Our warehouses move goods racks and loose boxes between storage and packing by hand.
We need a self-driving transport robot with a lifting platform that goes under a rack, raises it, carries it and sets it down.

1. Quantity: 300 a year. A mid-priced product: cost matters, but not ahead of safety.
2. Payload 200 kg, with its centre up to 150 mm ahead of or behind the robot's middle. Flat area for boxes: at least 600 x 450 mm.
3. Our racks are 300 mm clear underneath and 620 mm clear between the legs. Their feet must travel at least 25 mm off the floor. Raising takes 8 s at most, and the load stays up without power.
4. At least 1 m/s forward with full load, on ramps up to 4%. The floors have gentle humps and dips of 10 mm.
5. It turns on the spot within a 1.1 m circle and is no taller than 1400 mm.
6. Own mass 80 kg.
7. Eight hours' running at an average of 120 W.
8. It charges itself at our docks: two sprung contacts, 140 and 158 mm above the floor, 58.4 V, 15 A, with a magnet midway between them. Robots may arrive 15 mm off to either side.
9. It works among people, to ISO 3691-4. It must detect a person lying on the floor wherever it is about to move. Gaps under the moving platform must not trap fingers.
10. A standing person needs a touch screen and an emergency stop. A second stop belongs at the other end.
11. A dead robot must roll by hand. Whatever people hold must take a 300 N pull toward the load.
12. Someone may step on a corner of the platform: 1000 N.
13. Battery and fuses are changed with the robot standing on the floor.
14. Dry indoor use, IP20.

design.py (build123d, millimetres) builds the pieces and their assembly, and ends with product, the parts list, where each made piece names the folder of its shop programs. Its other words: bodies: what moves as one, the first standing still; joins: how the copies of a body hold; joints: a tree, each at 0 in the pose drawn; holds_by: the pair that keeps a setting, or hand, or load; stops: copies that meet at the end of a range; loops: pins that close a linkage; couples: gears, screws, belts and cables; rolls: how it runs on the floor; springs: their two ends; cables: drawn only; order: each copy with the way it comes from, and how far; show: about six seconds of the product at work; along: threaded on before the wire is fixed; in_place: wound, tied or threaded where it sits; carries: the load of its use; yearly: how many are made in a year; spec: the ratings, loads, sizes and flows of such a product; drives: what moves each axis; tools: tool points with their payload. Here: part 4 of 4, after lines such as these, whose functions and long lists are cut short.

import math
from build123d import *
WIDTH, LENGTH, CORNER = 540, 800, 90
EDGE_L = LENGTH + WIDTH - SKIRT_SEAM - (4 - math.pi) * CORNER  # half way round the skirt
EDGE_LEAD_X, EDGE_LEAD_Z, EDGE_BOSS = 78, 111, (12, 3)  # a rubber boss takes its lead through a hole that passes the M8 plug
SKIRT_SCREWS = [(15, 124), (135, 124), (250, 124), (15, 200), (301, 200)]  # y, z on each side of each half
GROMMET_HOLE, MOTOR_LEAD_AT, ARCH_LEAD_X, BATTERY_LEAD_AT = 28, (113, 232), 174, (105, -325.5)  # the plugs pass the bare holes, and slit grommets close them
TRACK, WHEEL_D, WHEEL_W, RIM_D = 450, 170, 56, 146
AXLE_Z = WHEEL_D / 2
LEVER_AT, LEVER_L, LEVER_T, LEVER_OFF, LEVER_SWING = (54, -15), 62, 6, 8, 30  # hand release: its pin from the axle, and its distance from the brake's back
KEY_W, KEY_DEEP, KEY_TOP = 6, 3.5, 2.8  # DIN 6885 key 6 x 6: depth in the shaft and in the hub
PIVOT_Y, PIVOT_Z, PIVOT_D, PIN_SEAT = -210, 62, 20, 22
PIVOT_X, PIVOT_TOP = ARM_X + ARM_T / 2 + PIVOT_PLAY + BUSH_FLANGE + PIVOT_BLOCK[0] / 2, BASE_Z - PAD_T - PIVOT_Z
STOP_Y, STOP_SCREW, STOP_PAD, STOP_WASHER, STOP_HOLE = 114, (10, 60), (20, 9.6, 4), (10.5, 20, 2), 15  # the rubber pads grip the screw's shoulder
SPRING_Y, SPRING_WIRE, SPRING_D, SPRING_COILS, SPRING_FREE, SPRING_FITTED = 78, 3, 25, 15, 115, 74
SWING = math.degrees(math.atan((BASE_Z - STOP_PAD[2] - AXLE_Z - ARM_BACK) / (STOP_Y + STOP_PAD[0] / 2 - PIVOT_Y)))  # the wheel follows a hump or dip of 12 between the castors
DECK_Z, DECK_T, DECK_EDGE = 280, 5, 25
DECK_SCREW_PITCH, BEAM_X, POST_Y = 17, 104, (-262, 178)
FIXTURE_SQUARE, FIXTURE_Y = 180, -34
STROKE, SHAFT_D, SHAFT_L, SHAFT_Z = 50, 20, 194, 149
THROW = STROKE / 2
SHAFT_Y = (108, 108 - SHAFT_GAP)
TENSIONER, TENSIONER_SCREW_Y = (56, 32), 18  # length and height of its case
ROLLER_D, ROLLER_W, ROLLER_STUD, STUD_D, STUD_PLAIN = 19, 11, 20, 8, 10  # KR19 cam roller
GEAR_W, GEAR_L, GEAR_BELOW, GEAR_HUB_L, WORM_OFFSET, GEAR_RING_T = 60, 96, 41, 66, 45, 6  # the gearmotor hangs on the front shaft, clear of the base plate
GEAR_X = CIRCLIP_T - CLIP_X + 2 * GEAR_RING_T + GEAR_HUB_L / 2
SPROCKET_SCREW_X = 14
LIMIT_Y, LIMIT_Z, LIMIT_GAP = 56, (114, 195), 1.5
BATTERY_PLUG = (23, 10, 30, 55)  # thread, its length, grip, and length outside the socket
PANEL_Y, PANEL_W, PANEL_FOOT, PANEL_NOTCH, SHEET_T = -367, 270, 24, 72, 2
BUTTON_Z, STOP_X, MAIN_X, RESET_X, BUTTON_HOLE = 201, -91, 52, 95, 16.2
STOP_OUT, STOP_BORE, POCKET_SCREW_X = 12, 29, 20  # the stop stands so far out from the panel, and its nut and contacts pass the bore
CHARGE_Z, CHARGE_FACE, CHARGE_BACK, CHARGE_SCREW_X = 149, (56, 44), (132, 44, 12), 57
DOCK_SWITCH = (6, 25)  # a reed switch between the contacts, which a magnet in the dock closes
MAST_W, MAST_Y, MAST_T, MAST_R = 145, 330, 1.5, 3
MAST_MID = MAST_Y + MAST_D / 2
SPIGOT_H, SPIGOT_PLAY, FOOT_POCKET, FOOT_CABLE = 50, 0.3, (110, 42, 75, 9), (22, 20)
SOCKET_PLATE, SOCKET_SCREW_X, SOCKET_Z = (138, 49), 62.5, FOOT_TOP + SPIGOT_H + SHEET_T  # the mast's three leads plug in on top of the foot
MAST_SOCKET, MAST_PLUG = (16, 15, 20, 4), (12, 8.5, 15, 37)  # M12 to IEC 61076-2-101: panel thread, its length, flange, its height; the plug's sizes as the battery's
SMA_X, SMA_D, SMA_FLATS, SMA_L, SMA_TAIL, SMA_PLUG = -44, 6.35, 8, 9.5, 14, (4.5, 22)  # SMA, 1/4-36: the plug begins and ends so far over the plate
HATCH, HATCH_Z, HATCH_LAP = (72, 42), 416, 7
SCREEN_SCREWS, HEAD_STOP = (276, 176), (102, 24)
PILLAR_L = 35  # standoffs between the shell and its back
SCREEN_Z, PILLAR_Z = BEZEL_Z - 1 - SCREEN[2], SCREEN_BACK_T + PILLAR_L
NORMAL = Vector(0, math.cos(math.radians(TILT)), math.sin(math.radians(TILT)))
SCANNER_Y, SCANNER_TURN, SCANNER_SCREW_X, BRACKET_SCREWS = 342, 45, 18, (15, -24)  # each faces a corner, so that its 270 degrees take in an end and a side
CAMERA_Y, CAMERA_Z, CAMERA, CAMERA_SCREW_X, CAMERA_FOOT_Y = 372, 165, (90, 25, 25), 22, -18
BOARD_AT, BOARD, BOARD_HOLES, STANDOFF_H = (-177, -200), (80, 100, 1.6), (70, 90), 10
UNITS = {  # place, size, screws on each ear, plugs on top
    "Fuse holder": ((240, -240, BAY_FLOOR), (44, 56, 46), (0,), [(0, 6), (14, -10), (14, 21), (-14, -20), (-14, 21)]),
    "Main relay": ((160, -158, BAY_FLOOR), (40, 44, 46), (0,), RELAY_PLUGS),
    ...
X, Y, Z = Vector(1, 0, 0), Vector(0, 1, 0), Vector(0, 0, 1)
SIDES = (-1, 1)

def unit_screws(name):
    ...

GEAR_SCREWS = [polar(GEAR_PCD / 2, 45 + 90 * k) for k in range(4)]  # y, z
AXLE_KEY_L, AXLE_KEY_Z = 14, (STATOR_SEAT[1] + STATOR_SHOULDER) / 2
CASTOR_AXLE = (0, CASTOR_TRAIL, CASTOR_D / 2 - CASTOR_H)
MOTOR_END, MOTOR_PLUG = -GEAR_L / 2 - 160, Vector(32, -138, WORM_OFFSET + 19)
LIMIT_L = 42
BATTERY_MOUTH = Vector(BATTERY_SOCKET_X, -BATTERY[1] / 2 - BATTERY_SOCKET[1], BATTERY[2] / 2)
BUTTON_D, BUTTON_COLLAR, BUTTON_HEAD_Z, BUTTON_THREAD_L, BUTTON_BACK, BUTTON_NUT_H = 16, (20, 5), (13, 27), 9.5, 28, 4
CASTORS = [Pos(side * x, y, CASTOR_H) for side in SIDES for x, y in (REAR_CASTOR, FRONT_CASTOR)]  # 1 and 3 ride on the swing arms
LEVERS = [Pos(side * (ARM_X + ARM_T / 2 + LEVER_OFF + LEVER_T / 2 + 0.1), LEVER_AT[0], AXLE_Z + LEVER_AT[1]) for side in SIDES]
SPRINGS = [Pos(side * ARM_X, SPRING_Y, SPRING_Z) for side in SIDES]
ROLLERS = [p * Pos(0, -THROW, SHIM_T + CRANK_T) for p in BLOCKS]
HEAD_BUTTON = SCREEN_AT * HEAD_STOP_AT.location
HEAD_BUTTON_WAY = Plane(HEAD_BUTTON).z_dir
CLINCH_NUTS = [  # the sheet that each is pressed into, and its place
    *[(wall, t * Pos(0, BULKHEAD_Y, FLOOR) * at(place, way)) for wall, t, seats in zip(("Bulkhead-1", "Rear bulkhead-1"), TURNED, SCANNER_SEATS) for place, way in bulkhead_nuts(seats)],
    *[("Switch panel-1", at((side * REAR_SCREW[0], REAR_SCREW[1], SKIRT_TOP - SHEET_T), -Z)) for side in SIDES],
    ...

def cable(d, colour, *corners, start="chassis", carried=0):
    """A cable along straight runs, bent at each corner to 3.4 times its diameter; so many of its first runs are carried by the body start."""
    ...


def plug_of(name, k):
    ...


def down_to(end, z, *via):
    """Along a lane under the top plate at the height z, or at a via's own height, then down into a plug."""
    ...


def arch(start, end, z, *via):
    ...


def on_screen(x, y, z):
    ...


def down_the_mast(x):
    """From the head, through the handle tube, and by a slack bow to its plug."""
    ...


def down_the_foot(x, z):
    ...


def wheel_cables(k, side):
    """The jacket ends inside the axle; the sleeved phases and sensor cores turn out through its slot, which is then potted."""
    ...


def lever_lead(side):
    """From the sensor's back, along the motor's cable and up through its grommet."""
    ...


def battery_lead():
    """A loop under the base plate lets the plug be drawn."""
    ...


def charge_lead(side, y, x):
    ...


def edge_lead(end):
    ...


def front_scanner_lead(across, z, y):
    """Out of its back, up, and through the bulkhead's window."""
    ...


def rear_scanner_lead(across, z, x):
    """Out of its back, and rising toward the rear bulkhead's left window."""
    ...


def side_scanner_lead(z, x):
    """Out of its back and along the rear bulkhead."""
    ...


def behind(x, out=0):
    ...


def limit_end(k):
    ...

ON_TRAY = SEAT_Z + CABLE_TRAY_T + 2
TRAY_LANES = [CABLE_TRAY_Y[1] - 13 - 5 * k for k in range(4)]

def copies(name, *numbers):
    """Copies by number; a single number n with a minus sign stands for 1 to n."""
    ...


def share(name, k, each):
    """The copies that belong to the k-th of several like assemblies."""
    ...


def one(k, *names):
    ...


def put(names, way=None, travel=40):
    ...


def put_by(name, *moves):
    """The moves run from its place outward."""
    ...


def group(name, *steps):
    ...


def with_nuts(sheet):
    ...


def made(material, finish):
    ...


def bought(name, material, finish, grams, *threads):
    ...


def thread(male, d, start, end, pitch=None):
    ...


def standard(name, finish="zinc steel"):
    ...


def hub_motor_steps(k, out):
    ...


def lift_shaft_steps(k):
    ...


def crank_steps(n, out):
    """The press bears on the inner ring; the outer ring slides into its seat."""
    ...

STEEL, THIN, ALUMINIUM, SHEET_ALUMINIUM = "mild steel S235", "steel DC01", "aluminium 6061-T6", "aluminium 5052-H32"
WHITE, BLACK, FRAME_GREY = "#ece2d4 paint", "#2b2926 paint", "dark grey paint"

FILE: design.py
MADE = {
    **dict.fromkeys(("Base plate", "Spine", "Bulkhead", "Rear bulkhead", "Castor pad", "Pivot pad", "Spring pad", "Side rail", "Mast rib", "Mast shelf"), made(STEEL, FRAME_GREY)),
    **dict.fromkeys(("Wheel arch", "Control shelf", "Power shelf"), made(THIN, FRAME_GREY)),
    **dict.fromkeys(("Rear skirt", "Front skirt", "Mast back", "Mast front", "Head floor", "Mast cover", "Head plate", "Cover frame"), made(THIN, WHITE)),
    **dict.fromkeys(("Handle", "Mast gusset"), made(STEEL, WHITE)),
    **dict.fromkeys(("Scanner bracket", "Camera bracket", "Front tie", "Rear tie"), made(THIN, "zinc steel")),
    **dict.fromkeys(("Deck plate", "Deck apron"), made(SHEET_ALUMINIUM, BLACK)),
    **dict.fromkeys(("Battery tray", "Top plate"), made(SHEET_ALUMINIUM, "black paint")),
    **dict.fromkeys(("Hub shell", "Swing arm", "Castor carrier", "Pivot block", "Spring seat", "Bearing block", "Lift spacer"), made(ALUMINIUM, "aluminium")),
    **dict.fromkeys(("Axle", "Pivot pin", "Crank cam", "Lift shaft"), made("steel C45", "blackened steel")),
    **dict.fromkeys(("Stop pocket", "Switch pocket"), made("PA12", WHITE)),
    "Screen shell": made("PC-ABS", "#ece2d4 plastic"),
    **dict.fromkeys(("Deck rim", "Deck rib", "Cross rib"), made(ALUMINIUM, BLACK)),
    "Screen ledge": made(ALUMINIUM, WHITE),
    "Hub cover": made(ALUMINIUM, "black paint"),
    "Mast foot": made(ALUMINIUM, WHITE),
    "Axle clamp": made("structural steel S355", "zinc steel"),
    "Torque arm": made(STEEL, "zinc steel"),
    "Stop pad": made("rubber", "black rubber"),
    "Wheel spring": made("spring steel", "zinc steel"),
    "Apron lip": made("rubber EPDM", "black rubber"),
    "Lift beam": made("wear steel 450 HB", "blackened steel"),
    "Lift post": made("steel C45", "chrome"),
    "Guide bush": made("phosphor bronze", "bronze"),
    **dict.fromkeys(("Battery pad", "Battery buffer", "Screen gasket"), made("foam", "black foam")),
    "Charge block": made("acetal (POM)", "black plastic"),
    "Charge contact": made("brass C360", "brass"),
    "Hatch": made("ABS", "#ece2d4 plastic"),
    **dict.fromkeys(("Screen back", "Mast door", "Fuse hatch"), made(SHEET_ALUMINIUM, WHITE)),
    **dict.fromkeys(("Screen clamp", "Cable tray", "Switch panel", "Socket plate"), made(SHEET_ALUMINIUM, "aluminium")),
    "Control board": made("FR4", "green plastic"),
}
CASTOR = "twin-wheel swivel castor, top plate 94 x 72, 75 polyurethane, 120 kg"
HUB_MOTOR = "frameless outer-rotor brushless motor 130 x 34, 48 V 300 W, 27 teeth, 30 magnets, with Hall and encoder board"
BRAKE = "spring-applied brake 12 N m, 24 V 20 W, flat type 94 x 23, three holes on 86, with latching hand release"
GEARMOTOR = "worm gear motor, brushless 48 V 200 W with 48 V brake and Hall sensors, planetary and worm gearbox 500:1, 120 N m peak, 80 N m rated, hollow shaft 20, shaft-mounted"
CAM_ROLLER = "cam roller KR19, 19 x 11, stud M8"
STOP, MAIN, RESET = "emergency stop button 16 mm, 30 mm head, twist release, 2 NC", "latching push switch 16 mm, 60 V 3 A", "push button 16 mm, 24 V 1 A, 1 NO"
BUTTON_THREAD = thread(True, BUTTON_D, (0, 0, -BUTTON_THREAD_L), (0, 0, -0.5), 1)
MAST_LEADS, SMA_PITCH = (("Stop", 4), ("Screen", 8)), 25.4 / 36  # neither plug fits the other's socket
BOUGHT = {
    "Castor plate": bought(CASTOR, "steel", "zinc steel", 230),
    "Castor fork": bought(CASTOR, "steel", "zinc steel", 290),
    "Castor wheels": bought(CASTOR, "rubber", "dark grey rubber", 220),
    "Stator": bought(HUB_MOTOR, "steel", "steel", 1250),
    "Stator winding": bought(HUB_MOTOR, "copper", "copper", 480),
    "Hall board": bought(HUB_MOTOR, "FR4", "green plastic", 8),
    "Magnet ring": bought(HUB_MOTOR, "steel", "nickel", 590),
    "Tyre": bought("solid rubber tyre 170 x 56, stretched and bonded onto a 146 rim", "rubber", "black rubber", 380),
    "Encoder ring": bought("magnetic encoder ring 46 x 58 x 3, 64 poles", "ferrite", "black plastic", 12),
    "Hub seal": bought("shaft seal 20 x 30 x 7", "rubber NBR", "black rubber", 5),
    "Wiper": bought("rod wiper seal 30 x 36 x 4", "rubber NBR", "black rubber", 2),
    "Wheel brake": bought(BRAKE, "steel", "zinc steel", 740),
    "Brake disc": bought(BRAKE, "steel", "dark grey", 35),
    "Brake lever": bought(BRAKE, "steel", "red paint", 35),
    "Lever sensor": bought("inductive safety sensor M8 x 1, 24 V, 2.5 mm range, two OSSD outputs", "brass", "nickel", 15, thread(True, 8, (0, 0, 0), (0, 0, LIMIT_L), 1)),
    "Hub shim": bought("shim ring DIN 988 15 x 21 x 1", "steel", "steel", 1.3),
    **{f"{place} bearing {ring}": {"bought": f"BEARING {size}"} for place, size in (("Shell", 6002), ("Cover", 6004), ("Lift", 6204)) for ring in ("inner", "outer")},
    "Pivot bush": bought("flanged composite bush 20 x 23 x 16.5, flange 30", "bronze", "bronze", 16),
    **dict.fromkeys(("Pin clip", "Shaft clip"), {**bought("shaft circlip DIN 471 20 x 1.2, groove 19 x 1.3", "spring steel", "blackened steel", 1.3), "flexible": True}),
    **dict.fromkeys(("Pivot dowel", "Carrier dowel", "Lift dowel"), standard("ISO2338 6x16", "steel")),
    "Stop washer": standard("ISO7089 M10"),
    "Stop nut": standard("ISO7040 M8"),
    "Stop screw": bought("shoulder screw ISO 7379 10 x 60, M8", "steel", "blackened steel", 50, thread(True, 8, (0, 0, -STOP_SCREW[1]), (0, 0, -STOP_SCREW[1] - 13))),
    "Lift gearmotor": bought(GEARMOTOR, "aluminium", "#3a5a8c paint", 3200, *[thread(False, 6, (-GEAR_W / 2, y, z), (13 - GEAR_W / 2, y, z)) for y, z in GEAR_SCREWS]),
    "Lift gearmotor output": bought(GEARMOTOR, "steel", "steel", 700),
    "Sprocket": bought("sprocket 08B-1, 16 teeth, bore 20, keyway 6", "steel C45", "steel", 380, thread(False, 6, (0, 25, SPROCKET_SCREW_X), (0, SHAFT_D / 2 + KEY_TOP, SPROCKET_SCREW_X))),
    "Chain": bought("roller chain 08B-1, simplex, 62 pitches", "steel", "grey steel", 540),
    "Chain tensioner": bought("spring-loaded chain tensioner for 08B-1, polyethylene shoe, 30 N, 10 mm travel", "HDPE", "black plastic", 90, *[thread(False, 6, (side * TENSIONER_SCREW_Y, 0, 0), (side * TENSIONER_SCREW_Y, 0, -12)) for side in SIDES]),
    "Torque bush": bought("polyurethane torque-arm bush 16 x 30, for 5 mm plate, 90 Shore A", "TPU", "black rubber", 6),
    "Gear ring": bought("spacer ring 20 x 28 x 6", "steel", "steel", 14),
    "Roller stud": bought(CAM_ROLLER, "steel", "steel", 13, thread(True, STUD_D, (0, 0, -STUD_PLAIN), (0, 0, -ROLLER_STUD))),
    "Cam roller": bought(CAM_ROLLER, "bearing steel", "ground steel", 16),
    **dict.fromkeys(("Shim", "Pin shim"), bought("shim ring DIN 988 20 x 28 x 2", "steel", "steel", 5)),
    **{name: bought(f"parallel key DIN 6885 A 6 x 6 x {long}", "steel C45", "steel", long * 0.27) for name, long in (("Crank key", 14), ("Sprocket key", 20), ("Stator key", AXLE_KEY_L), ("Gear key", 32))},
    "Limit switch": bought("inductive proximity switch M8 x 1, 24 V, 2.5 mm range", "brass", "nickel", 15, thread(True, 8, (0, 0, 0), (0, 0, LIMIT_L), 1)),
    **dict.fromkeys(("Switch nut", "Sensor nut"), standard("ISO4035 M8x1")),
    "Grommet": bought("slit rubber grommet for a 28 mm hole, bore 12, 4 mm panel", "rubber", "black rubber", 5),
    "Arch grommet": bought("slit rubber grommet for a 28 mm hole, bore 12, 1.2 mm panel", "rubber", "black rubber", 4),
    "Access plug": bought("rubber blanking plug for a 13 mm hole, 4 mm panel", "rubber", "black rubber", 1),
    "Axle grommet": bought("rubber strain-relief sleeve for a 7 mm cable in a 9 mm bore", "rubber", "black rubber", 1),
    "Battery": bought("lithium iron phosphate battery pack 51.2 V 20 Ah with protection board, thermistors and terminated CAN", "aluminium", "#2a5fa8 plastic", 9000,
                      thread(False, BATTERY_PLUG[0], BATTERY_MOUTH, BATTERY_MOUTH + Y * (BATTERY_PLUG[1] + 2), 1)),
    "Battery plug": bought("keyed finger-safe battery plug with M23 screw ring, 2 poles 60 V 50 A and 2 CAN pins", "PA6", "black plastic", 60, thread(True, BATTERY_PLUG[0], (0, 0, -BATTERY_PLUG[1]), (0, 0, 0), 1)),
    "Fuse holder": bought("fuse holder 58 V with fuses 40 A, 20 A and 2 A behind a side lid, and return and CAN terminals", "PA6", "black plastic", 110),
    "Dock switch": bought("threaded reed switch M6 x 25, 1 NO, 100 V 0.5 A", "PA6", "black plastic", 3, thread(True, DOCK_SWITCH[0], (0, 0, -DOCK_SWITCH[1]), (0, 0, 0))),
    "Dock switch nut": standard("ISO4035 M6"),
    **{f"{name} socket": bought(f"M12 panel socket with lead, A-coded, {pins} pins, 30 V 2 A", "brass", "nickel", 20,
                                thread(True, MAST_SOCKET[0], (0, 0, -MAST_SOCKET[1]), (0, 0, 0), 1.5), thread(False, MAST_PLUG[0], (0, 0, MAST_SOCKET[3]), (0, 0, MAST_SOCKET[3] - MAST_PLUG[1] - 2), 1)) for name, pins in MAST_LEADS},

    **{f"{name} plug": bought(f"M12 plug moulded on its lead, A-coded, {pins} pins, 30 V 2 A", "PA6", "black plastic", 12, thread(True, MAST_PLUG[0], (0, 0, -MAST_PLUG[1]), (0, 0, 0), 1)) for name, pins in MAST_LEADS},
    "Socket nut": bought("panel nut M16 x 1.5", "brass", "nickel", 3, thread(False, MAST_SOCKET[0], (0, 0, 0), (0, 0, 3), 1.5)),
    "Antenna socket": bought("SMA bulkhead socket with lead, 50 ohm", "brass", "gold", 3, thread(True, SMA_D, (0, 0, -SHEET_T), (0, 0, SMA_L), SMA_PITCH)),
    "Antenna nut": bought("panel nut 1/4-36", "brass", "gold", 0.4, thread(False, SMA_D, (0, 0, 0), (0, 0, 2), SMA_PITCH)),
    "Antenna plug": bought("SMA crimp plug, 50 ohm", "brass", "gold", 3, thread(False, SMA_D, (0, 0, SMA_PLUG[0]), (0, 0, SMA_L), SMA_PITCH)),
    "Main relay": bought("DC power relay 60 V 50 A, 48 V coil, with return terminal", "PA6", "black plastic", 150),
    "Precharge relay": bought("precharge relay 60 V 5 A with 47 ohm 25 W resistor, 24 V coil", "aluminium", "aluminium", 60),
    "Drive contactor": bought("DC contactor 60 V 50 A with mirror contact and return terminal, 24 V coil", "PA6", "black plastic", 170),
    "Charge diode": bought("ideal-diode blocking module 80 V 30 A", "aluminium", "black paint", 60),
    "Charge relay": bought("DC power relay 60 V 30 A with return terminal, 24 V coil with built-in suppressor diode", "PA6", "black plastic", 130),
    "Converter": bought("DC converter 48 V to 24 V 8 A and 12 V 1 A, 200 W", "aluminium", "aluminium", 290),
    "Lift drive": bought("brushless motor driver 48 V 12 A, terminated CAN, two-channel safe torque off, brake output", "aluminium", "black paint", 240),
    "Wheel drive": bought("dual hub motor servo driver 48 V 2 x 25 A peak, CAN, two-channel safe torque off, encoder outputs, two brake outputs from a 24 V input", "aluminium", "black paint", 450),
    "Computer": bought("fanless navigation computer 24 V 30 W with radio and CAN", "aluminium", "dark grey paint", 800),
    "Safety relay": bought("programmable two-channel safety relay 24 V with stop, edge, OSSD, encoder, feedback and reset inputs", "PA6", "yellow plastic", 220),
    "Inertial sensor": bought("inertial sensor 24 V 0.5 W, CAN", "aluminium", "red paint", 30),
    "Speaker": bought("boxed speaker 4 ohm 5 W", "ABS", "black plastic", 90),
    **{name: bought(f"hexagon standoff M{m} x {long}, male and female", "brass", "brass", grams, thread(True, m, (0, 0, 0), (0, 0, -6)), thread(False, m, (0, 0, long), (0, 0, long - 2 * m)))
       for name, m, long, grams in (("Standoff", 3, STANDOFF_H, 2), ("Shell standoff", 4, PILLAR_L, 12))},
    "Scanner": bought("safety laser scanner IEC 61496 type 3, 270 degrees, 3 m switched protective fields, two OSSD outputs, 24 V 6 W, Ethernet", "ABS", "black plastic", 500, *[thread(False, 3, (side * SCANNER_SCREW_X, 0, 0), (side * SCANNER_SCREW_X, 0, 6)) for side in SIDES]),
    "Depth camera": bought("depth camera 90 x 25 x 25, USB 5 V 3 W", "aluminium", "black paint", 75, *[thread(False, 3, (side * CAMERA_SCREW_X, 0, 0), (side * CAMERA_SCREW_X, 0, 6)) for side in SIDES]),
    "Touch screen": bought("touch screen module 10.1 inch, 12 V 6 W", "glass", "#10141a plastic", 420),
    "Antenna": bought("adhesive Wi-Fi antenna 50 x 20", "FR4", "black plastic", 4),
    "Stop button": bought(STOP, "PA6", "#ece2d4 plastic", 5, BUTTON_THREAD),
    "Stop button head": bought(STOP, "PA6", "#a8141e plastic", 6),
    "Main switch": bought(MAIN, "PA6", "black plastic", 6, BUTTON_THREAD),
    "Main switch head": bought(MAIN, "PA6", "black plastic", 6),
    "Reset button": bought(RESET, "PA6", "black plastic", 6, BUTTON_THREAD),
    "Reset button head": bought(RESET, "PA6", "#e0c050 plastic", 7),
    **{f"{name} contacts": bought(unit, "PA6", "grey plastic", 5) for name, unit in (("Stop button", STOP), ("Main switch", MAIN), ("Reset button", RESET))},
    "Contact sleeve": bought("brass spacer 4.2 x 7 x 10", "brass", "brass", 2),
    "Clinch nut": standard("CLINCH M4"),
    **{name: bought(f"button flange screw ISO 7380-2 M{m} x {long}", "steel", "zinc steel", grams, thread(True, m, (0, 0, 0), (0, 0, -long))) for name, m, long, grams in (("Guide screw", 5, 8, 2.5), ("Tray screw", 6, 10, 4))},
    "Button nut": bought("fixing ring M16 x 1 of a panel button", "PA6", "grey plastic", 1.5, thread(False, BUTTON_D, (0, 0, -SHEET_T - BUTTON_NUT_H), (0, 0, -SHEET_T), 1)),
    "Charge lug": bought("ring terminal M4, 4 mm2", "copper", "tin", 2),
    "Safety edge": bought(f"self-adhesive safety edge 18 x 8, {EDGE_L:.0f} long, 8.2 kohm, lead with M8 plug", "rubber EPDM", "#1e1c1a rubber", 190),
    "Handle plug": bought("soft tube plug for round tube 38 x 1.5", "TPE", "#ece2d4 plastic", 6),
    "Insert": standard("INSERT M4x6", "brass"),
    **{name: standard(size) for size, names in {
        "ISO4762 M3x8": ["Unit screw"], "ISO4762 M4x20": ["Contact screw"], "ISO4762 M4x30": ["Brake screw"], "ISO4762 M6x25": ["Clamp screw", "Post screw", "Seat screw"],
        "ISO4762 M6x30": ["Tensioner screw"], "ISO4762 M6x55": ["Pivot screw"], "ISO7380 M8x12": ["Castor screw"], "ISO7380 M8x25": ["Carrier screw"], "ISO4762 M8x16": ["Rear castor screw"],
        "ISO4762 M8x35": ["Spacer screw"], "ISO4762 M8x40": ["Foot screw"], "ISO10642 M5x16": ["Deck screw"],
        "ISO7380 M3x6": ["Board screw", "Sensor screw", "Cover screw"], "ISO7380 M4x6": ["Panel screw", "Skirt screw", "Cable tray screw", "Top screw", "Hatch screw", "Door screw", "Rear bracket screw"],
        "ISO7380 M4x8": ["Bracket screw", "Screen clamp screw", "Head screw", "Socket plate screw", "Pocket screw"],
        "ISO7380 M4x12": ["Hub screw"], "ISO7380 M6x16": ["Lift screw", "Torque arm screw"],
        "ISO4026 M5x6": ["Crank set screw"], "ISO4026 M6x10": ["Sprocket set screw"]}.items() for name in names},
    "Charge block screw": standard("ISO7380 M4x12", "blackened steel"),
    "Shell screw": standard("ISO7380 M4x8", "blackened steel"),
    "Mast screw": standard("ISO7380 M5x12", WHITE),
}
PAIR = (("left", 1, -1), ("right", 2, 1))
FOUR = (1, 2, 3, 4)
BULKHEADS, BAY_SHELVES = one(1, "Bulkhead", "Rear bulkhead"), one(1, "Control shelf", "Power shelf")
LIFTED = [*one(1, "Deck plate", "Deck rim", "Deck apron", "Apron lip", "Front tie", "Rear tie"), *copies("Deck rib", -2), *copies("Cross rib", -2), *copies("Deck screw", -8), *copies("Lift beam", -2), *copies("Lift post", -4), *copies("Post screw", -8)]

product = {
    "name": "Jacking warehouse robot with mast, 200 kg",
    "yearly": 300,
    "pieces": {**{name: {"folder": name.lower().replace(" ", "_"), **entry} for name, entry in MADE.items()}, **BOUGHT},
    "bodies": {
        "chassis": ["Base plate-1"],
        "deck": LIFTED,
        **{f"{end} shaft": [*one(k, "Lift shaft", "Sprocket", "Sprocket key", "Sprocket set screw"), *gear, *[c for name in ("Shaft clip", "Lift bearing inner", "Shim", "Crank key", "Crank cam", "Crank set screw", "Roller stud") for c in share(name, k, 2)]]
           for end, k, gear in (("front", 1, [*one(1, "Gear key", "Lift gearmotor output"), *copies("Gear ring", -3)]), ("rear", 2, []))},
        **{f"roller {k}": one(k, "Cam roller") for k in FOUR},
        **{f"{hand} arm": [*one(k, "Swing arm", "Axle clamp", "Axle", "Axle grommet", "Stator key", "Stator", "Stator winding", "Hall board", "Hub shim", "Shell bearing inner", "Cover bearing inner", "Wheel brake",
                                "Pivot pin", "Pin shim", "Pin clip", "Castor carrier", "Lever sensor", "Spring seat", "Seat screw"), f"Castor plate-{2 * k - 1}",
                           *[c for name, each in (("Clamp screw", 2), ("Brake screw", 3), ("Carrier screw", 2), ("Carrier dowel", 2), ("Sensor nut", 2), ("Rear castor screw", 4)) for c in share(name, k, each)]] for hand, k, _ in PAIR},
        **{f"{hand} brake lever": one(k, "Brake lever") for hand, k, _ in PAIR},
        **{f"{hand} wheel": [*one(k, "Hub shell", "Hub cover", "Magnet ring", "Tyre", "Shell bearing outer", "Cover bearing outer", "Hub seal", "Encoder ring", "Brake disc"), *share("Hub screw", k, 6)] for hand, k, _ in PAIR},
        **{f"castor fork {k}": one(k, "Castor fork") for k in FOUR},
        **{f"castor wheels {k}": one(k, "Castor wheels") for k in FOUR},
    },
    "joins": [
        # MIG stitch welds on the frame, TIG on the deck and the mast
        *[["Base plate-1", c, "weld"] for c in (*BULKHEADS, *[c for name in ("Spine", "Castor pad", "Pivot pad", "Mast rib", "Wheel arch", "Side rail") for c in copies(name, -2)])],
        *[[a, b, "weld"] for k, shelf in enumerate(BAY_SHELVES, 1) for a in one(k, "Spine", "Side rail") for b in (*BULKHEADS, f"Wheel arch-{k}", shelf)],
        *[[shelf, b, "weld"] for k, shelf in enumerate(BAY_SHELVES, 1) for b in ("Rear bulkhead-1", f"Wheel arch-{k}")],
        *[[a, b, "weld"] for a in copies("Mast rib", -2) for b in ("Bulkhead-1", "Mast shelf-1")],
        ["Bulkhead-1", "Mast shelf-1", "weld"],
        *[[*one(k, "Spine", "Spring pad"), "weld"] for k in (1, 2)],
        *[["Deck plate-1", c, "weld"] for c in ("Deck rim-1", "Deck apron-1", *copies("Deck rib", -2), *copies("Cross rib", -2))],
        *[["Deck rim-1", c, "weld"] for c in copies("Cross rib", -2)],
        ["Screen back-1", "Screen ledge-1", "weld"],
        *[["Mast back-1", c, "weld"] for c in one(1, "Mast front", "Cover frame", "Mast gusset", "Head floor", "Head plate", "Handle")],
        *[["Mast front-1", c, "weld"] for c in one(1, "Head floor", "Handle")],
        *[[sheet, f"Clinch nut-{k}", "press"] for k, (sheet, _) in enumerate(CLINCH_NUTS, 1)],
        # The lift's inner rings sit on k6 seats and the pivot bushes bring their own oversize; both are drawn at the nominal size
        *[[f"{a}-{k}", f"{b}-{k}", how] for k in (1, 2) for a, b, how in (
            ("Axle", "Stator", "press"), ("Axle", "Axle grommet", "press"), ("Swing arm", "Pivot pin", "press"), ("Hub shell", "Shell bearing outer", "press"), ("Hub cover", "Cover bearing outer", "press"),
            ("Hub shell", "Magnet ring", "glue"), ("Hub shell", "Tyre", "glue"), ("Hub cover", "Hub seal", "press"), ("Hub cover", "Encoder ring", "glue"), ("Stator winding", "Hall board", "glue"))],
        *[[f"{a}-{k}", c, "press"] for k in (1, 2) for a, b in (("Pivot block", "Pivot bush"), ("Pivot pad", "Pivot dowel"), ("Swing arm", "Carrier dowel")) for c in share(b, k, 2)],
        *[["Bearing block-1", c, "press"] for c in copies("Lift dowel", -2)],
        *[[f"{a}-{k}", c, "snap"] for k in (1, 2) for a, clips in (("Pivot pin", one(k, "Pin clip")), ("Lift shaft", share("Shaft clip", k, 2))) for c in clips],
        *[[f"Lift shaft-{k}", c, "press"] for k in (1, 2) for c in share("Lift bearing inner", k, 2)],
        *[[f"Bearing block-{2 - k % 2}", f"Lift bearing outer-{k}", "glue"] for k in FOUR],
        *[[f"Guide bush-{k}", f"Wiper-{k}", "press"] for k in FOUR],
        *[pair for k in (1, 2) for pair in (["Base plate-1", f"Stop pad-{k}", "glue"], [f"Stop screw-{k}", f"Stop pad-{k + 2}", "press"])],
        *[["Battery-1", c, "glue"] for c in (*copies("Battery pad", -2), *copies("Battery buffer", -4))],
        *[["Handle-1", c, "press"] for c in copies("Handle plug", -2)],
        *[["Screen shell-1", c, "press"] for c in copies("Insert", -8)],  # knurled and melted in with a hot tip
        # adhesive tape
        ["Deck apron-1", "Apron lip-1", "glue"],
        ["Front skirt-1", "Safety edge-1", "glue"], ["Rear skirt-1", "Safety edge-2", "glue"], ["Mast back-1", "Hatch-1", "glue"], ["Hatch-1", "Antenna-1", "glue"], ["Touch screen-1", "Screen gasket-1", "glue"],
    ],
    "joints": [
        {"name": "lift drive", "type": "hinge", "on": "chassis", "moves": "front shaft", "at": [0, SHAFT_Y[0], SHAFT_Z], "axis": [1, 0, 0], "range": [0, 180]},
        {"name": "rear lift shaft", "type": "hinge", "on": "chassis", "moves": "rear shaft", "at": [0, SHAFT_Y[1], SHAFT_Z], "axis": [1, 0, 0]},
        {"name": "deck lift", "type": "slide", "on": "chassis", "moves": "deck", "at": [0, sum(POST_Y) / 2, DECK_Z], "axis": [0, 0, 1], "range": [0, STROKE]},
        *[{"name": f"roller {k}", "type": "hinge", "on": "front shaft" if k < 3 else "rear shaft", "moves": f"roller {k}", "at": list(p.position), "axis": [1, 0, 0]} for k, p in zip(FOUR, ROLLERS)],
        # The floor sets each arm, through its wheel and its castor
        *[{"name": f"{hand} suspension", "type": "hinge", "on": "chassis", "moves": f"{hand} arm", "at": [side * PIVOT_X, PIVOT_Y, PIVOT_Z], "axis": [1, 0, 0], "range": [-SWING, SWING], "holds_by": "load"} for hand, _, side in PAIR],
        *[{"name": f"{hand} wheel", "type": "hinge", "on": f"{hand} arm", "moves": f"{hand} wheel", "at": [side * TRACK / 2, 0, AXLE_Z], "axis": [-1, 0, 0]} for hand, _, side in PAIR],
        *[{"name": f"{hand} brake release", "type": "hinge", "on": f"{hand} arm", "moves": f"{hand} brake lever", "at": list(p.position), "axis": [-1, 0, 0], "range": [0, LEVER_SWING], "holds_by": one(k, "Wheel brake", "Brake lever")}
          for (hand, k, _), p in zip(PAIR, LEVERS)],
        *[{"name": f"castor swivel {k}", "type": "hinge", "on": on, "moves": f"castor fork {k}", "at": list(p.position), "axis": [0, 0, 1]} for k, p, on in zip(FOUR, CASTORS, ("left arm", "chassis", "right arm", "chassis"))],
        *[{"name": f"castor wheels {k}", "type": "hinge", "on": f"castor fork {k}", "moves": f"castor wheels {k}", "at": list(p.position + Vector(CASTOR_AXLE)), "axis": [-1, 0, 0]} for k, p in zip(FOUR, CASTORS)],
    ],
    "loops": [{"between": ["deck", "roller 2"], "type": "slot", "at": [BEAM_X, SHAFT_Y[0], SHAFT_Z - THROW], "axis": [1, 0, 0], "along": [0, 1, 0]}],
    "couples": [{"follows": "rear lift shaft", "drive": "lift drive", "between": ["Sprocket-2", "Sprocket-1"], "belt": "Chain-1"}],
    "stops": [{"joint": f"{hand} suspension", "at": way * SWING, "between": [f"Swing arm-{k}", f"Stop pad-{k if way > 0 else k + 2}"]} for hand, k, _ in PAIR for way in SIDES],
    "springs": [{"copy": f"Wheel spring-{k}", "from": [f"{hand} arm", list(p.position)], "to": ["chassis", list(p.position + Z * SPRING_FITTED)]} for (hand, k, _), p in zip(PAIR, SPRINGS)],
    "drives": [
        *[{"joint": f"{hand} wheel", "by": one(k, "Stator", "Magnet ring"), "rated": 12, "peak": 20, "speed": 810, "brake": True} for hand, k, _ in PAIR],
        {"joint": "lift drive", "by": one(1, "Lift gearmotor", "Lift gearmotor output"), "rated": 80, "peak": 120, "speed": 36, "brake": True},
    ],
    "tools": [{"on": "Deck plate-1", "at": [0, FIXTURE_Y, DECK_Z], "payload_kg": 200}],
    "carries": [{"on": ["Deck plate-1"], "newtons": 1962}],
    "rolls": {"along": [0, 1, 0], "wheels": [*[[f"{hand} wheel", f"Tyre-{k}"] for hand, k, _ in PAIR], *[[f"castor wheels {k}", f"Castor wheels-{k}"] for k in FOUR]]},
    # Supply rails
    # 51.2 V, 40 A fuse: battery to the main relay, whose coil the main switch feeds from the 2 A fuse. The 8 mm cables are 2 x 4 mm2, to suit that fuse; the battery's lead has the CAN pair as well.
    # The battery plug is the isolator: it is drawn by hand from behind, under the skirt. The fuses are changed through the hatch in the right side.
    # Charging, 58.4 V, 15 A, 20 A fuse, ahead of the main relay: from the contacts through the charge diode, which needs no supply; a flat or switched-off robot charges, and off the dock the contacts are dead.
    # The control board reads the contacts, and only with the dock's voltage on them bridges the diode by the charge relay, so that the dock can sense the pack and finish the charge.
    # The dock switch lies in series with that relay's coil (50 mA), so the relay drops as the robot leaves the dock, whatever the board does; the diode in the relay spares the reed. The board also drops it when the pack reports under 0.5 A of charge for 2 s.
    # Drive rail, 51.2 V, 33 A peak: main relay, drive contactor, wheel drive (25 A) and lift drive (8 A). At each reset the precharge relay fills the drives (1.1 A, 1 s) before the contactor closes.
    # 24 V, 8 A, limited by the converter: computer with camera and speaker (2 A), and safety relay (4 A), which feeds the scanners, the wheel brakes, the precharge and contactor coils and the control board.
    # 12 V, 1 A, from the converter: touch screen, by way of the computer.
    # Hub motors (20 A peak each), their Hall sensors and encoders: wheel drive, one cable through each axle. Wheel brakes (0.8 A each): its two brake outputs; without power, their hand levers.
    # Lift motor, its Hall sensors and brake: lift drive, one cable. Limit switches, inertial sensor and charge relay coil: control board.
    # Into the safety relay: both stop buttons, both safety edges, the three scanners' and both lever sensors' OSSD pairs, both wheel encoders, the contactor's mirror contact and the reset button.
    # While a brake lever is off its sensor, or a sensor's lead is broken, the relay holds the stop and takes no reset.
    # Out of it: safe torque off at both drives, the wheel brakes' supply and the contactor. Either path stops the robot alone, and a welded contactor bars the reset.
    # The relay picks the scanners' fields by the encoders: 2.3 m ahead at 1.2 m/s, where a laden stop with the delays takes 0.95 m on the level and up to 2.1 m down a 5% slope, and 0.3 m all round while it turns or the deck moves.
    # The front and rear scanners are low enough for the lying test piece of ISO 3691-4. The relay allows 0.3 m/s backward and at the corners in a turn on the spot, and 0.05 m/s with the fields muted, on the dock.
    # On the control board the supply has 2 pins, the three switch inputs 3, both CAN leads 4 and the charge relay 5; like plugs have like pins.
    # The head's stop button, the screen and the antenna each have a plug and socket on the mast foot.
    # CAN: battery, inertial sensor, control board, computer, wheel drive, lift drive; the two ends, battery and lift drive, each close it with 120 ohm. The chassis carries no current.
    # The cables are tied to the tray, the grommets and the frame's windows; the ties are left out, and the cable plugs are drawn as part of their sockets
    "cables": [
        # Power
        cable(9, "orange", *battery_lead(), *down_to(plug_of("Fuse holder", 1), 214, (0, -234, 205), (110, -234, 208), (165, -240))),
        cable(8, "orange", *arch(plug_of("Fuse holder", 2), plug_of("Main relay", 1), 202)),
        cable(8, "orange", *arch(plug_of("Main relay", 3), plug_of("Drive contactor", 0), 202)),
        cable(8, "orange", *arch(plug_of("Main relay", 2), plug_of("Converter", 0), 208, (146, 126))),
        cable(8, "orange", *arch(plug_of("Drive contactor", 2), plug_of("Wheel drive", 2), 202, (199, 215))),
        cable(8, "orange", *arch(plug_of("Drive contactor", 3), plug_of("Lift drive", 0), 202)),
        cable(5, "orange", *arch(plug_of("Drive contactor", 4), plug_of("Precharge relay", 1), 192)),
        cable(8, "orange", *arch(plug_of("Charge relay", 3), plug_of("Fuse holder", 0), 202)),
        cable(8, "orange", *arch(plug_of("Charge relay", 2), plug_of("Charge diode", 0), 202)),
        cable(4, "red", *charge_lead(1, -342, 120), *down_to(plug_of("Charge relay", 0), 189, (146, -296, 178), (147, -279))),
        cable(4, "black", *charge_lead(-1, -342, 125), *down_to(plug_of("Charge relay", 1), 189, (156, -300, 160), (168, -280))),
        cable(3, "grey", (0, DOCK_SWITCH[1] - LENGTH / 2, CHARGE_Z), (0, -338, CHARGE_Z), *down_to(plug_of("Charge relay", 5), 187, (120, -338, CHARGE_Z), (150, -299, 168), (160, -275))),
        cable(3, "red", behind(MAIN_X - 4), (MAIN_X - 4, -320, BUTTON_Z), *down_to(plug_of("Main relay", 0), 198, (95, -319, 195), (120, -318, 198), (149, -296, 202), (146, -274), (136, -250), (137, -200))),
        cable(3, "red", behind(MAIN_X + 4), (MAIN_X + 4, -327, BUTTON_Z), *down_to(plug_of("Fuse holder", 3), 200, (125, -325, 206), (156, -298, 206), (160, -278))),
        cable(5, "red", *arch(plug_of("Converter", 1), plug_of("Computer", 5), 209)),
        cable(4, "red", *arch(plug_of("Converter", 2), plug_of("Safety relay", 4), ON_TRAY, (186, 100, 216), (182, TRAY_LANES[0]), (-200, TRAY_LANES[0]))),
        cable(4, "red", *arch(plug_of("Safety relay", 11), plug_of("Control board", "supply"), 189)),
        # Motors
        *[c for _, k, side in PAIR for c in wheel_cables(k - 1, side)],
        cable(7, "black", MOTOR_PLUG + (GEAR_X, SHAFT_Y[0], SHAFT_Z), *down_to(plug_of("Lift drive", 1), SHAFT_Z + MOTOR_PLUG.Z, (60, SHAFT_Y[0] + MOTOR_PLUG.Y), (60, 212), (170, 212))),
        # Stop circuit
        cable(4, "yellow", *arch(plug_of("Safety relay", 7), plug_of("Drive contactor", 1), ON_TRAY, (-180, TRAY_LANES[2]), (190, TRAY_LANES[2]))),
        cable(3, "yellow", *arch(plug_of("Safety relay", 9), plug_of("Precharge relay", 0), ON_TRAY, (-170, TRAY_LANES[3]), (165, TRAY_LANES[3]))),
        cable(6, "yellow", *arch(plug_of("Safety relay", 1), plug_of("Wheel drive", 7), 207, (-226, 212))),
        cable(4, "yellow", *arch(plug_of("Safety relay", 5), plug_of("Lift drive", 3), ON_TRAY, (-190, TRAY_LANES[1]), (222, TRAY_LANES[1]))),
        cable(4, "yellow", *front_scanner_lead(-10, 196, 276), *down_to(plug_of("Safety relay", 3), 197, (-240, 274), (-251, -100, 199))),
        cable(4, "yellow", *side_scanner_lead(180, -166), *down_to(plug_of("Safety relay", 6), 208, (-166, -272, 186), (-260, -262))),
        cable(4, "yellow", *rear_scanner_lead(-10, 148, -156), *down_to(plug_of("Safety relay", 16), 189, (-156, -276, 152), (-248, -281))),
        cable(4, "yellow", behind(STOP_X, STOP_OUT), (STOP_X, -322, BUTTON_Z), *down_to(plug_of("Safety relay", 8), BUTTON_Z, (-156, -322), (-156, -260), (-240, -254))),
        cable(4, "yellow", HEAD_BUTTON.position - HEAD_BUTTON_WAY * BUTTON_BACK, on_screen(HEAD_STOP[0], 20, HEAD_STOP[1]), on_screen(-22, -12, 14), on_screen(-22, -26, -12), *down_the_mast(FOOT_CABLE[0])),
        cable(4, "yellow", *down_the_foot(FOOT_CABLE[0], 200), *down_to(plug_of("Safety relay", 0), 203, (FOOT_CABLE[0], 279), (-256, 279))),
        cable(3, "yellow", *lever_lead(-1), *down_to(plug_of("Safety relay", 14), 190, (-150, 226, 160), (-240, 176, 186), (-242, 110)), start="left arm", carried=1),
        cable(3, "yellow", *lever_lead(1), *down_to(plug_of("Safety relay", 15), 190, (80, 204, 160), (-80, 204, 160), (-130, 220, 160), (-150, 218, 160), (-234, 168, 186), (-234, 110)), start="right arm", carried=1),
        cable(3, "yellow", *edge_lead(-1), *down_to(plug_of("Safety relay", 12), 188, (-146, -376, 130), (-160, -330, 165), (-160, -270, 170), (-200, -266))),
        cable(3, "yellow", *edge_lead(1), *down_to(plug_of("Safety relay", 2), 205, (EDGE_LEAD_X, 372, 135), (EDGE_LEAD_X, 330, 160), (40, 300, 180), (20, 274, 204), (-248, 272, 205), (-245, -100))),
        cable(3, "yellow", behind(RESET_X), (RESET_X, -304, BUTTON_Z), *down_to(plug_of("Safety relay", 10), 194, (-20, -304, 216), (-70, -304, 216), (-146, -304, 206), (-148, -250, 206), (-230, -256))),
        cable(4, "grey", *arch(plug_of("Safety relay", 13), plug_of("Control board", "safety"), 189)),
        # Signals
        cable(4, "violet", *arch(plug_of("Wheel drive", 6), plug_of("Lift drive", 2), 199)),
        cable(4, "violet", *arch(plug_of("Wheel drive", 5), plug_of("Computer", 6), 199)),
        cable(4, "violet", *arch(plug_of("Computer", 8), plug_of("Control board", "bus"), 191, (-203, -110))),
        cable(3, "violet", *arch(plug_of("Inertial sensor", 0), plug_of("Control board", "sensor bus"), ON_TRAY, (-110, -204))),
        cable(3, "violet", *arch(plug_of("Fuse holder", 4), plug_of("Control board", "sensor bus") - Y * 3.5, ON_TRAY)),
        cable(3, "grey", limit_end(0), (-166, LIMIT_Y, LIMIT_Z[0]), (-163, LIMIT_Y, 150), (-ARCH_LEAD_X, -2, 163), *down_to(plug_of("Control board", "low switch"), 200, (-ARCH_LEAD_X, -2), (-164, -150))),
        cable(3, "grey", limit_end(1), *down_to(plug_of("Control board", "high switch"), LIMIT_Z[1], (-188, LIMIT_Y), (-188, -200))),
        cable(3, "grey", *arch(plug_of("Control board", "charge relay"), plug_of("Charge relay", 4), ON_TRAY + 3.5, (-120, -212), (125, -212))),
        cable(6, "black", on_screen(22, -10, SCREEN_Z - 5), on_screen(22, -34, SCREEN_Z - 5), on_screen(22, -34, -8), *down_the_mast(-FOOT_CABLE[0])[1:]),
        cable(6, "black", *down_the_foot(-FOOT_CABLE[0], 192), *down_to(plug_of("Computer", 2), 208, (-FOOT_CABLE[0], 262, 199), (-120, 262))),
        cable(2, "grey", (-25, MAST_Y + MAST_T + SHEET_T + 1, HATCH_Z), (-64, MAST_Y + MAST_T + SHEET_T + 1, HATCH_Z), (-64, MAST_MID + 10, HATCH_Z - 10), (SMA_X, MAST_MID, HATCH_Z - 35), (SMA_X, MAST_MID, SOCKET_Z + SMA_PLUG[1])),
        cable(2, "grey", (SMA_X, MAST_MID, SOCKET_Z - SMA_TAIL), (SMA_X, MAST_MID, 300), (-FOOT_CABLE[0], MAST_MID - 7, 275), (-FOOT_CABLE[0], MAST_MID - 7, 207), *down_to(plug_of("Computer", 3), 207, (-FOOT_CABLE[0], 244))),
        cable(4, "black", (0, CAMERA_Y, CAMERA_Z), (0, 335, CAMERA_Z), *down_to(plug_of("Computer", 4), 199, (0, 300, 186), (-4, 256))),
        cable(5, "green", *front_scanner_lead(-22, 182, 269), *down_to(plug_of("Computer", 0), 182)),
        cable(5, "green", *side_scanner_lead(190, -150), *down_to(plug_of("Computer", 7), 200, (-152, -260, 194), (-215, -220))),
        cable(5, "green", *rear_scanner_lead(-22, 168, -148), *down_to(plug_of("Computer", 9), 208, (-148, -250, 176), (-194, -200))),
        cable(3, "grey", *arch(plug_of("Speaker", 0), plug_of("Computer", 1), 214, (154, 280, 204), (120, 250), (-140, 250))),
    ],
    "order": [
        # Every screw and roller stud that goes into metal gets medium threadlocker, which is left out of the joins
        put("Base plate-1"), put(copies("Castor pad", -2), -Z), put(copies("Pivot pad", -2), -Z), *[step for c in BULKHEADS for step in (with_nuts(c), put(f"@{c}", Z, 60))],
        put(copies("Spine", -2), Z, 130), put("Spring pad-1", -X), put("Spring pad-2", X),
        put("Wheel arch-1", -X, 140), put("Wheel arch-2", X, 140), put("Control shelf-1", -X, 140), put("Power shelf-1", X, 140), put("Side rail-1", -X), put("Side rail-2", X),
        put(copies("Mast rib", -2), Z, 130), put("Mast shelf-1", Z), put(copies("Pivot dowel", -4), -Z), put(copies("Grommet", -3), Z), put(copies("Arch grommet", -2), Z),
        *[step for k, way in ((1, -Z), (2, Z)) for step in (put_by(f"Switch nut-{2 * k - 1}", X * 10, Z * 130), put_by(f"Limit switch-{k}", X * -50, way * 50), put_by(f"Switch nut-{2 * k}", X * -30, way * 50))],
        group("torque arm", put("Torque arm-1"), put("Torque bush-1", X)), group("gearmotor", put(one(1, "Lift gearmotor", "Lift gearmotor output")), put("@torque arm", -X), put(copies("Torque arm screw", -4), -X)),
        lift_shaft_steps(1), lift_shaft_steps(2), group("right block", put("Bearing block-2"), put("Chain tensioner-1", -X), put(copies("Tensioner screw", -2), X)),
        group("lift", put("Bearing block-1"), put(copies("Lift dowel", -2), -Z), put(copies("Lift spacer", -2), X), put(copies("Spacer screw", 1, 2), -X), put("@lift shaft 1", X, 160), put("@lift shaft 2", X, 60),
              put("@right block", X, 80), put(copies("Spacer screw", 3, 4), X), *[step for n, out in zip(FOUR, (-X, X, -X, X)) for step in crank_steps(n, out)], {"put": ["Chain-1"], "in_place": "threaded"},
              put("Lift beam-1", -X), put("Lift beam-2", X), put(copies("Lift post", -4), Z, 60), put("Rear tie-1", -Y), put("Front tie-1", Y), *[put(share("Post screw", n, 2), way) for n, way in zip(FOUR, (-X, X, X, -X))]),
        put("@lift", Z, 180), put(copies("Lift screw", -8), -Z),
        *[put(f"{name}-1", Z, 130) for name in UNITS], put(copies("Unit screw", -sum(len(unit_screws(name)) for name in UNITS)), Z),
        put(copies("Standoff", -4), Z), put("Control board-1", Z, 120), put(copies("Board screw", -4), Z),
        put("Cable tray-1", Z), put(copies("Cable tray screw", -4), Z), put(copies("Stop pad", 1, 2), -Z),
        # With the frame on its back, each arm is pressed down on its spring until its stop screw is in
        put(copies("Spring seat", 3, 4), -Z, 80), put(copies("Seat screw", 3, 4), -Z, 80), put(copies("Wheel spring", -2), -Z, 80),
        *[step for _, k, side in PAIR for step in (*hub_motor_steps(k, X * side), put(f"@drive unit {k}", -Z, 180))], put(copies("Pivot screw", -8), -Z, 60),
        *[step for k in (1, 2) for step in (group(f"stop screw {k}", put(f"Stop screw-{k}"), put(f"Stop washer-{k}", Z, 80), put(f"Stop pad-{k + 2}", Z, 80)), put(f"@stop screw {k}", -Z, 90))], *[put_by(f"Stop nut-{k}", Z * 15, X * side * 20, Z * 110) for _, k, side in PAIR],
        *[put(one(k, "Castor plate", "Castor fork", "Castor wheels"), -Z) for k in FOUR], put(copies("Castor screw", -8), -Z), put(copies("Rear castor screw", -8), -Z),
        put_by("Scanner-1", Z * 40, Y * 120), put("Scanner bracket-1", Y, 120), put(share("Bracket screw", 1, 2), Y), put(share("Sensor screw", 1, 2), Z),

        put_by("Scanner-2", Z * 40, Y * -120), put("Scanner bracket-2", -Y, 120), put(copies("Rear bracket screw", -2), -Y), put(share("Sensor screw", 2, 2), Z),
        group("side scanner", put("Scanner bracket-3"), put("Scanner-3", Z), put(share("Sensor screw", 3, 2), -Z)), put("@side scanner", -Y, 120), put(share("Bracket screw", 2, 2), -Y),
        with_nuts("Camera bracket-1"), group("camera", put("@Camera bracket-1"), put("Depth camera-1", Y), put(share("Sensor screw", 4, 2), -Y)), put("@camera", Y, 70), put(share("Bracket screw", 3, 2), -Z),
        with_nuts("Switch panel-1"), group("switch panel", put("@Switch panel-1"), put(one(1, "Stop pocket", "Switch pocket"), -Y), put(copies("Pocket screw", -2), Y), *[put(one(1, name, name + " head"), -Y, 70) for name in ("Stop button", "Main switch", "Reset button")], put(copies("Button nut", -3), Y),
              put(one(1, "Stop button contacts", "Main switch contacts", "Reset button contacts"), Y)),
        put("@switch panel", -Y, 80), put(copies("Panel screw", -3), Z),
        group("charge block", put("Charge block-1"), put(copies("Charge contact", -2), -Y), put(copies("Contact sleeve", -2), Y), put(copies("Charge lug", -2), Y), put(copies("Contact screw", -4), Y),
              put("Dock switch-1", Y), put("Dock switch nut-1", Y)),
        group("rear skirt", put("Rear skirt-1"), put("@charge block", Y), put(copies("Charge block screw", -2), -Y)),
        put("@rear skirt", -Y, 420), put("Front skirt-1", Y, 420), *[put(share("Skirt screw", k, 2 * len(SKIRT_SCREWS)), X * side) for _, k, side in PAIR], put("Safety edge-1", Y, 420), put("Safety edge-2", -Y, 420),
        put("Fuse hatch-1", X), put(copies("Hatch screw", -2), X),
        # The sockets' leads go down through the foot, and are plugged in while the body is still open
        put("Mast foot-1", Z), put(copies("Foot screw", -6), Z, 130),
        group("socket plate", put("Socket plate-1"), put(one(1, "Stop socket", "Screen socket"), Z), put(copies("Socket nut", -2), -Z), put("Antenna socket-1", -Z), put("Antenna nut-1", Z)),
        put("@socket plate", Z), put(copies("Socket plate screw", -2), Z),
        put("Top plate-1", Z, 140), put(copies("Top screw", -10), Z),
        *[step for k in FOUR for step in (group(f"guide {k}", put(f"Guide bush-{k}"), put(f"Wiper-{k}", Z)), put(f"@guide {k}", Z, 90))],
        group("deck", put("Deck plate-1"), put("Deck rim-1", -Z), put("Deck apron-1", -Z), put(copies("Deck rib", -2), -Z), put(copies("Cross rib", -2), -Z), put("Apron lip-1", -Z)), put("@deck", Z, 130), put(copies("Deck screw", -8), Z),
        # The deck now holds the posts; the bushes have followed them, and are locked from below. Plugs keep fingers out of the holes that the battery tray leaves open
        put(copies("Guide screw", -8), -Z, 140), put(copies("Access plug", -4), -Z),
        group("battery", put("Battery-1"), put(copies("Battery pad", -2), Z), put(copies("Battery buffer", 1, 2), -Y), put(copies("Battery buffer", 3, 4), Y)),
        group("battery tray", put("Battery tray-1"), put("@battery", Z, 80)), put("@battery tray", -Z, 90), put(copies("Tray screw", -8), -Z),
        group("hatch", put("Hatch-1"), put("Antenna-1", Y)), with_nuts("Head plate-1"), with_nuts("Mast front-1"),
        group("mast", put("Mast back-1"), put("Cover frame-1", Y, 70), put("Mast gusset-1", -Y), put("Handle-1", Y, 60), put("@Mast front-1", Y), put("Head floor-1", Y, 70), put("@Head plate-1", NORMAL),
              put("@hatch", -Z, 180), put("Handle plug-1", -X), put("Handle plug-2", X)),
        put("@mast", Z, 70), put(copies("Mast screw", 1, 2), -Y), put(copies("Mast screw", 3, 4), Y), put(copies("Mast screw", 5, 6), -X), put(copies("Mast screw", 7, 8), X),
        group("screen back", put("Screen back-1"), put("Screen ledge-1", NORMAL)), put("@screen back", NORMAL), put(copies("Head screw", -4), NORMAL),
        group("screen", put("Touch screen-1"), put("Screen gasket-1", NORMAL)),
        group("screen shell", put("Screen shell-1"), put(copies("Insert", -8), -NORMAL, 50), put(copies("Shell standoff", -4), -NORMAL, 50), put("@screen", -NORMAL, 60), put(copies("Screen clamp", -2), -NORMAL, 50), put(copies("Screen clamp screw", -4), -NORMAL, 50),
              put(one(2, "Stop button", "Stop button head"), HEAD_BUTTON_WAY, 50), *[put_by(c, -HEAD_BUTTON_WAY * 12, -NORMAL * 50) for c in ("Button nut-4", "Stop button contacts-2")]),
        put("@screen shell", NORMAL), put(copies("Shell screw", -4), -NORMAL), put("Mast cover-1", -Y), put(copies("Cover screw", -7), -Y),
        *[put_by(c, Z * 20, Y * 60) for c in one(1, "Antenna plug", "Screen plug", "Stop plug")], put("Mast door-1", Y), put(copies("Door screw", -4), Y), put("Battery plug-1", -Y),
    ],
    "show": [{"move": {"roll": -400}, "seconds": 2}, {"move": {"lift drive": 180}, "seconds": 1.5}, {"move": {"roll": 300}, "seconds": 1.5}, {"move": {"lift drive": 0}, "seconds": 1.5}],
    "spec": {"grams": 80000, "size": [None, None, 1250], "volts": 51.2, "watts": 120, "run_hours": 8, "ip": 20,
             "loads": [{"on": "Handle-1", "newtons": 300, "way": [0, -1, 0]}]},
}
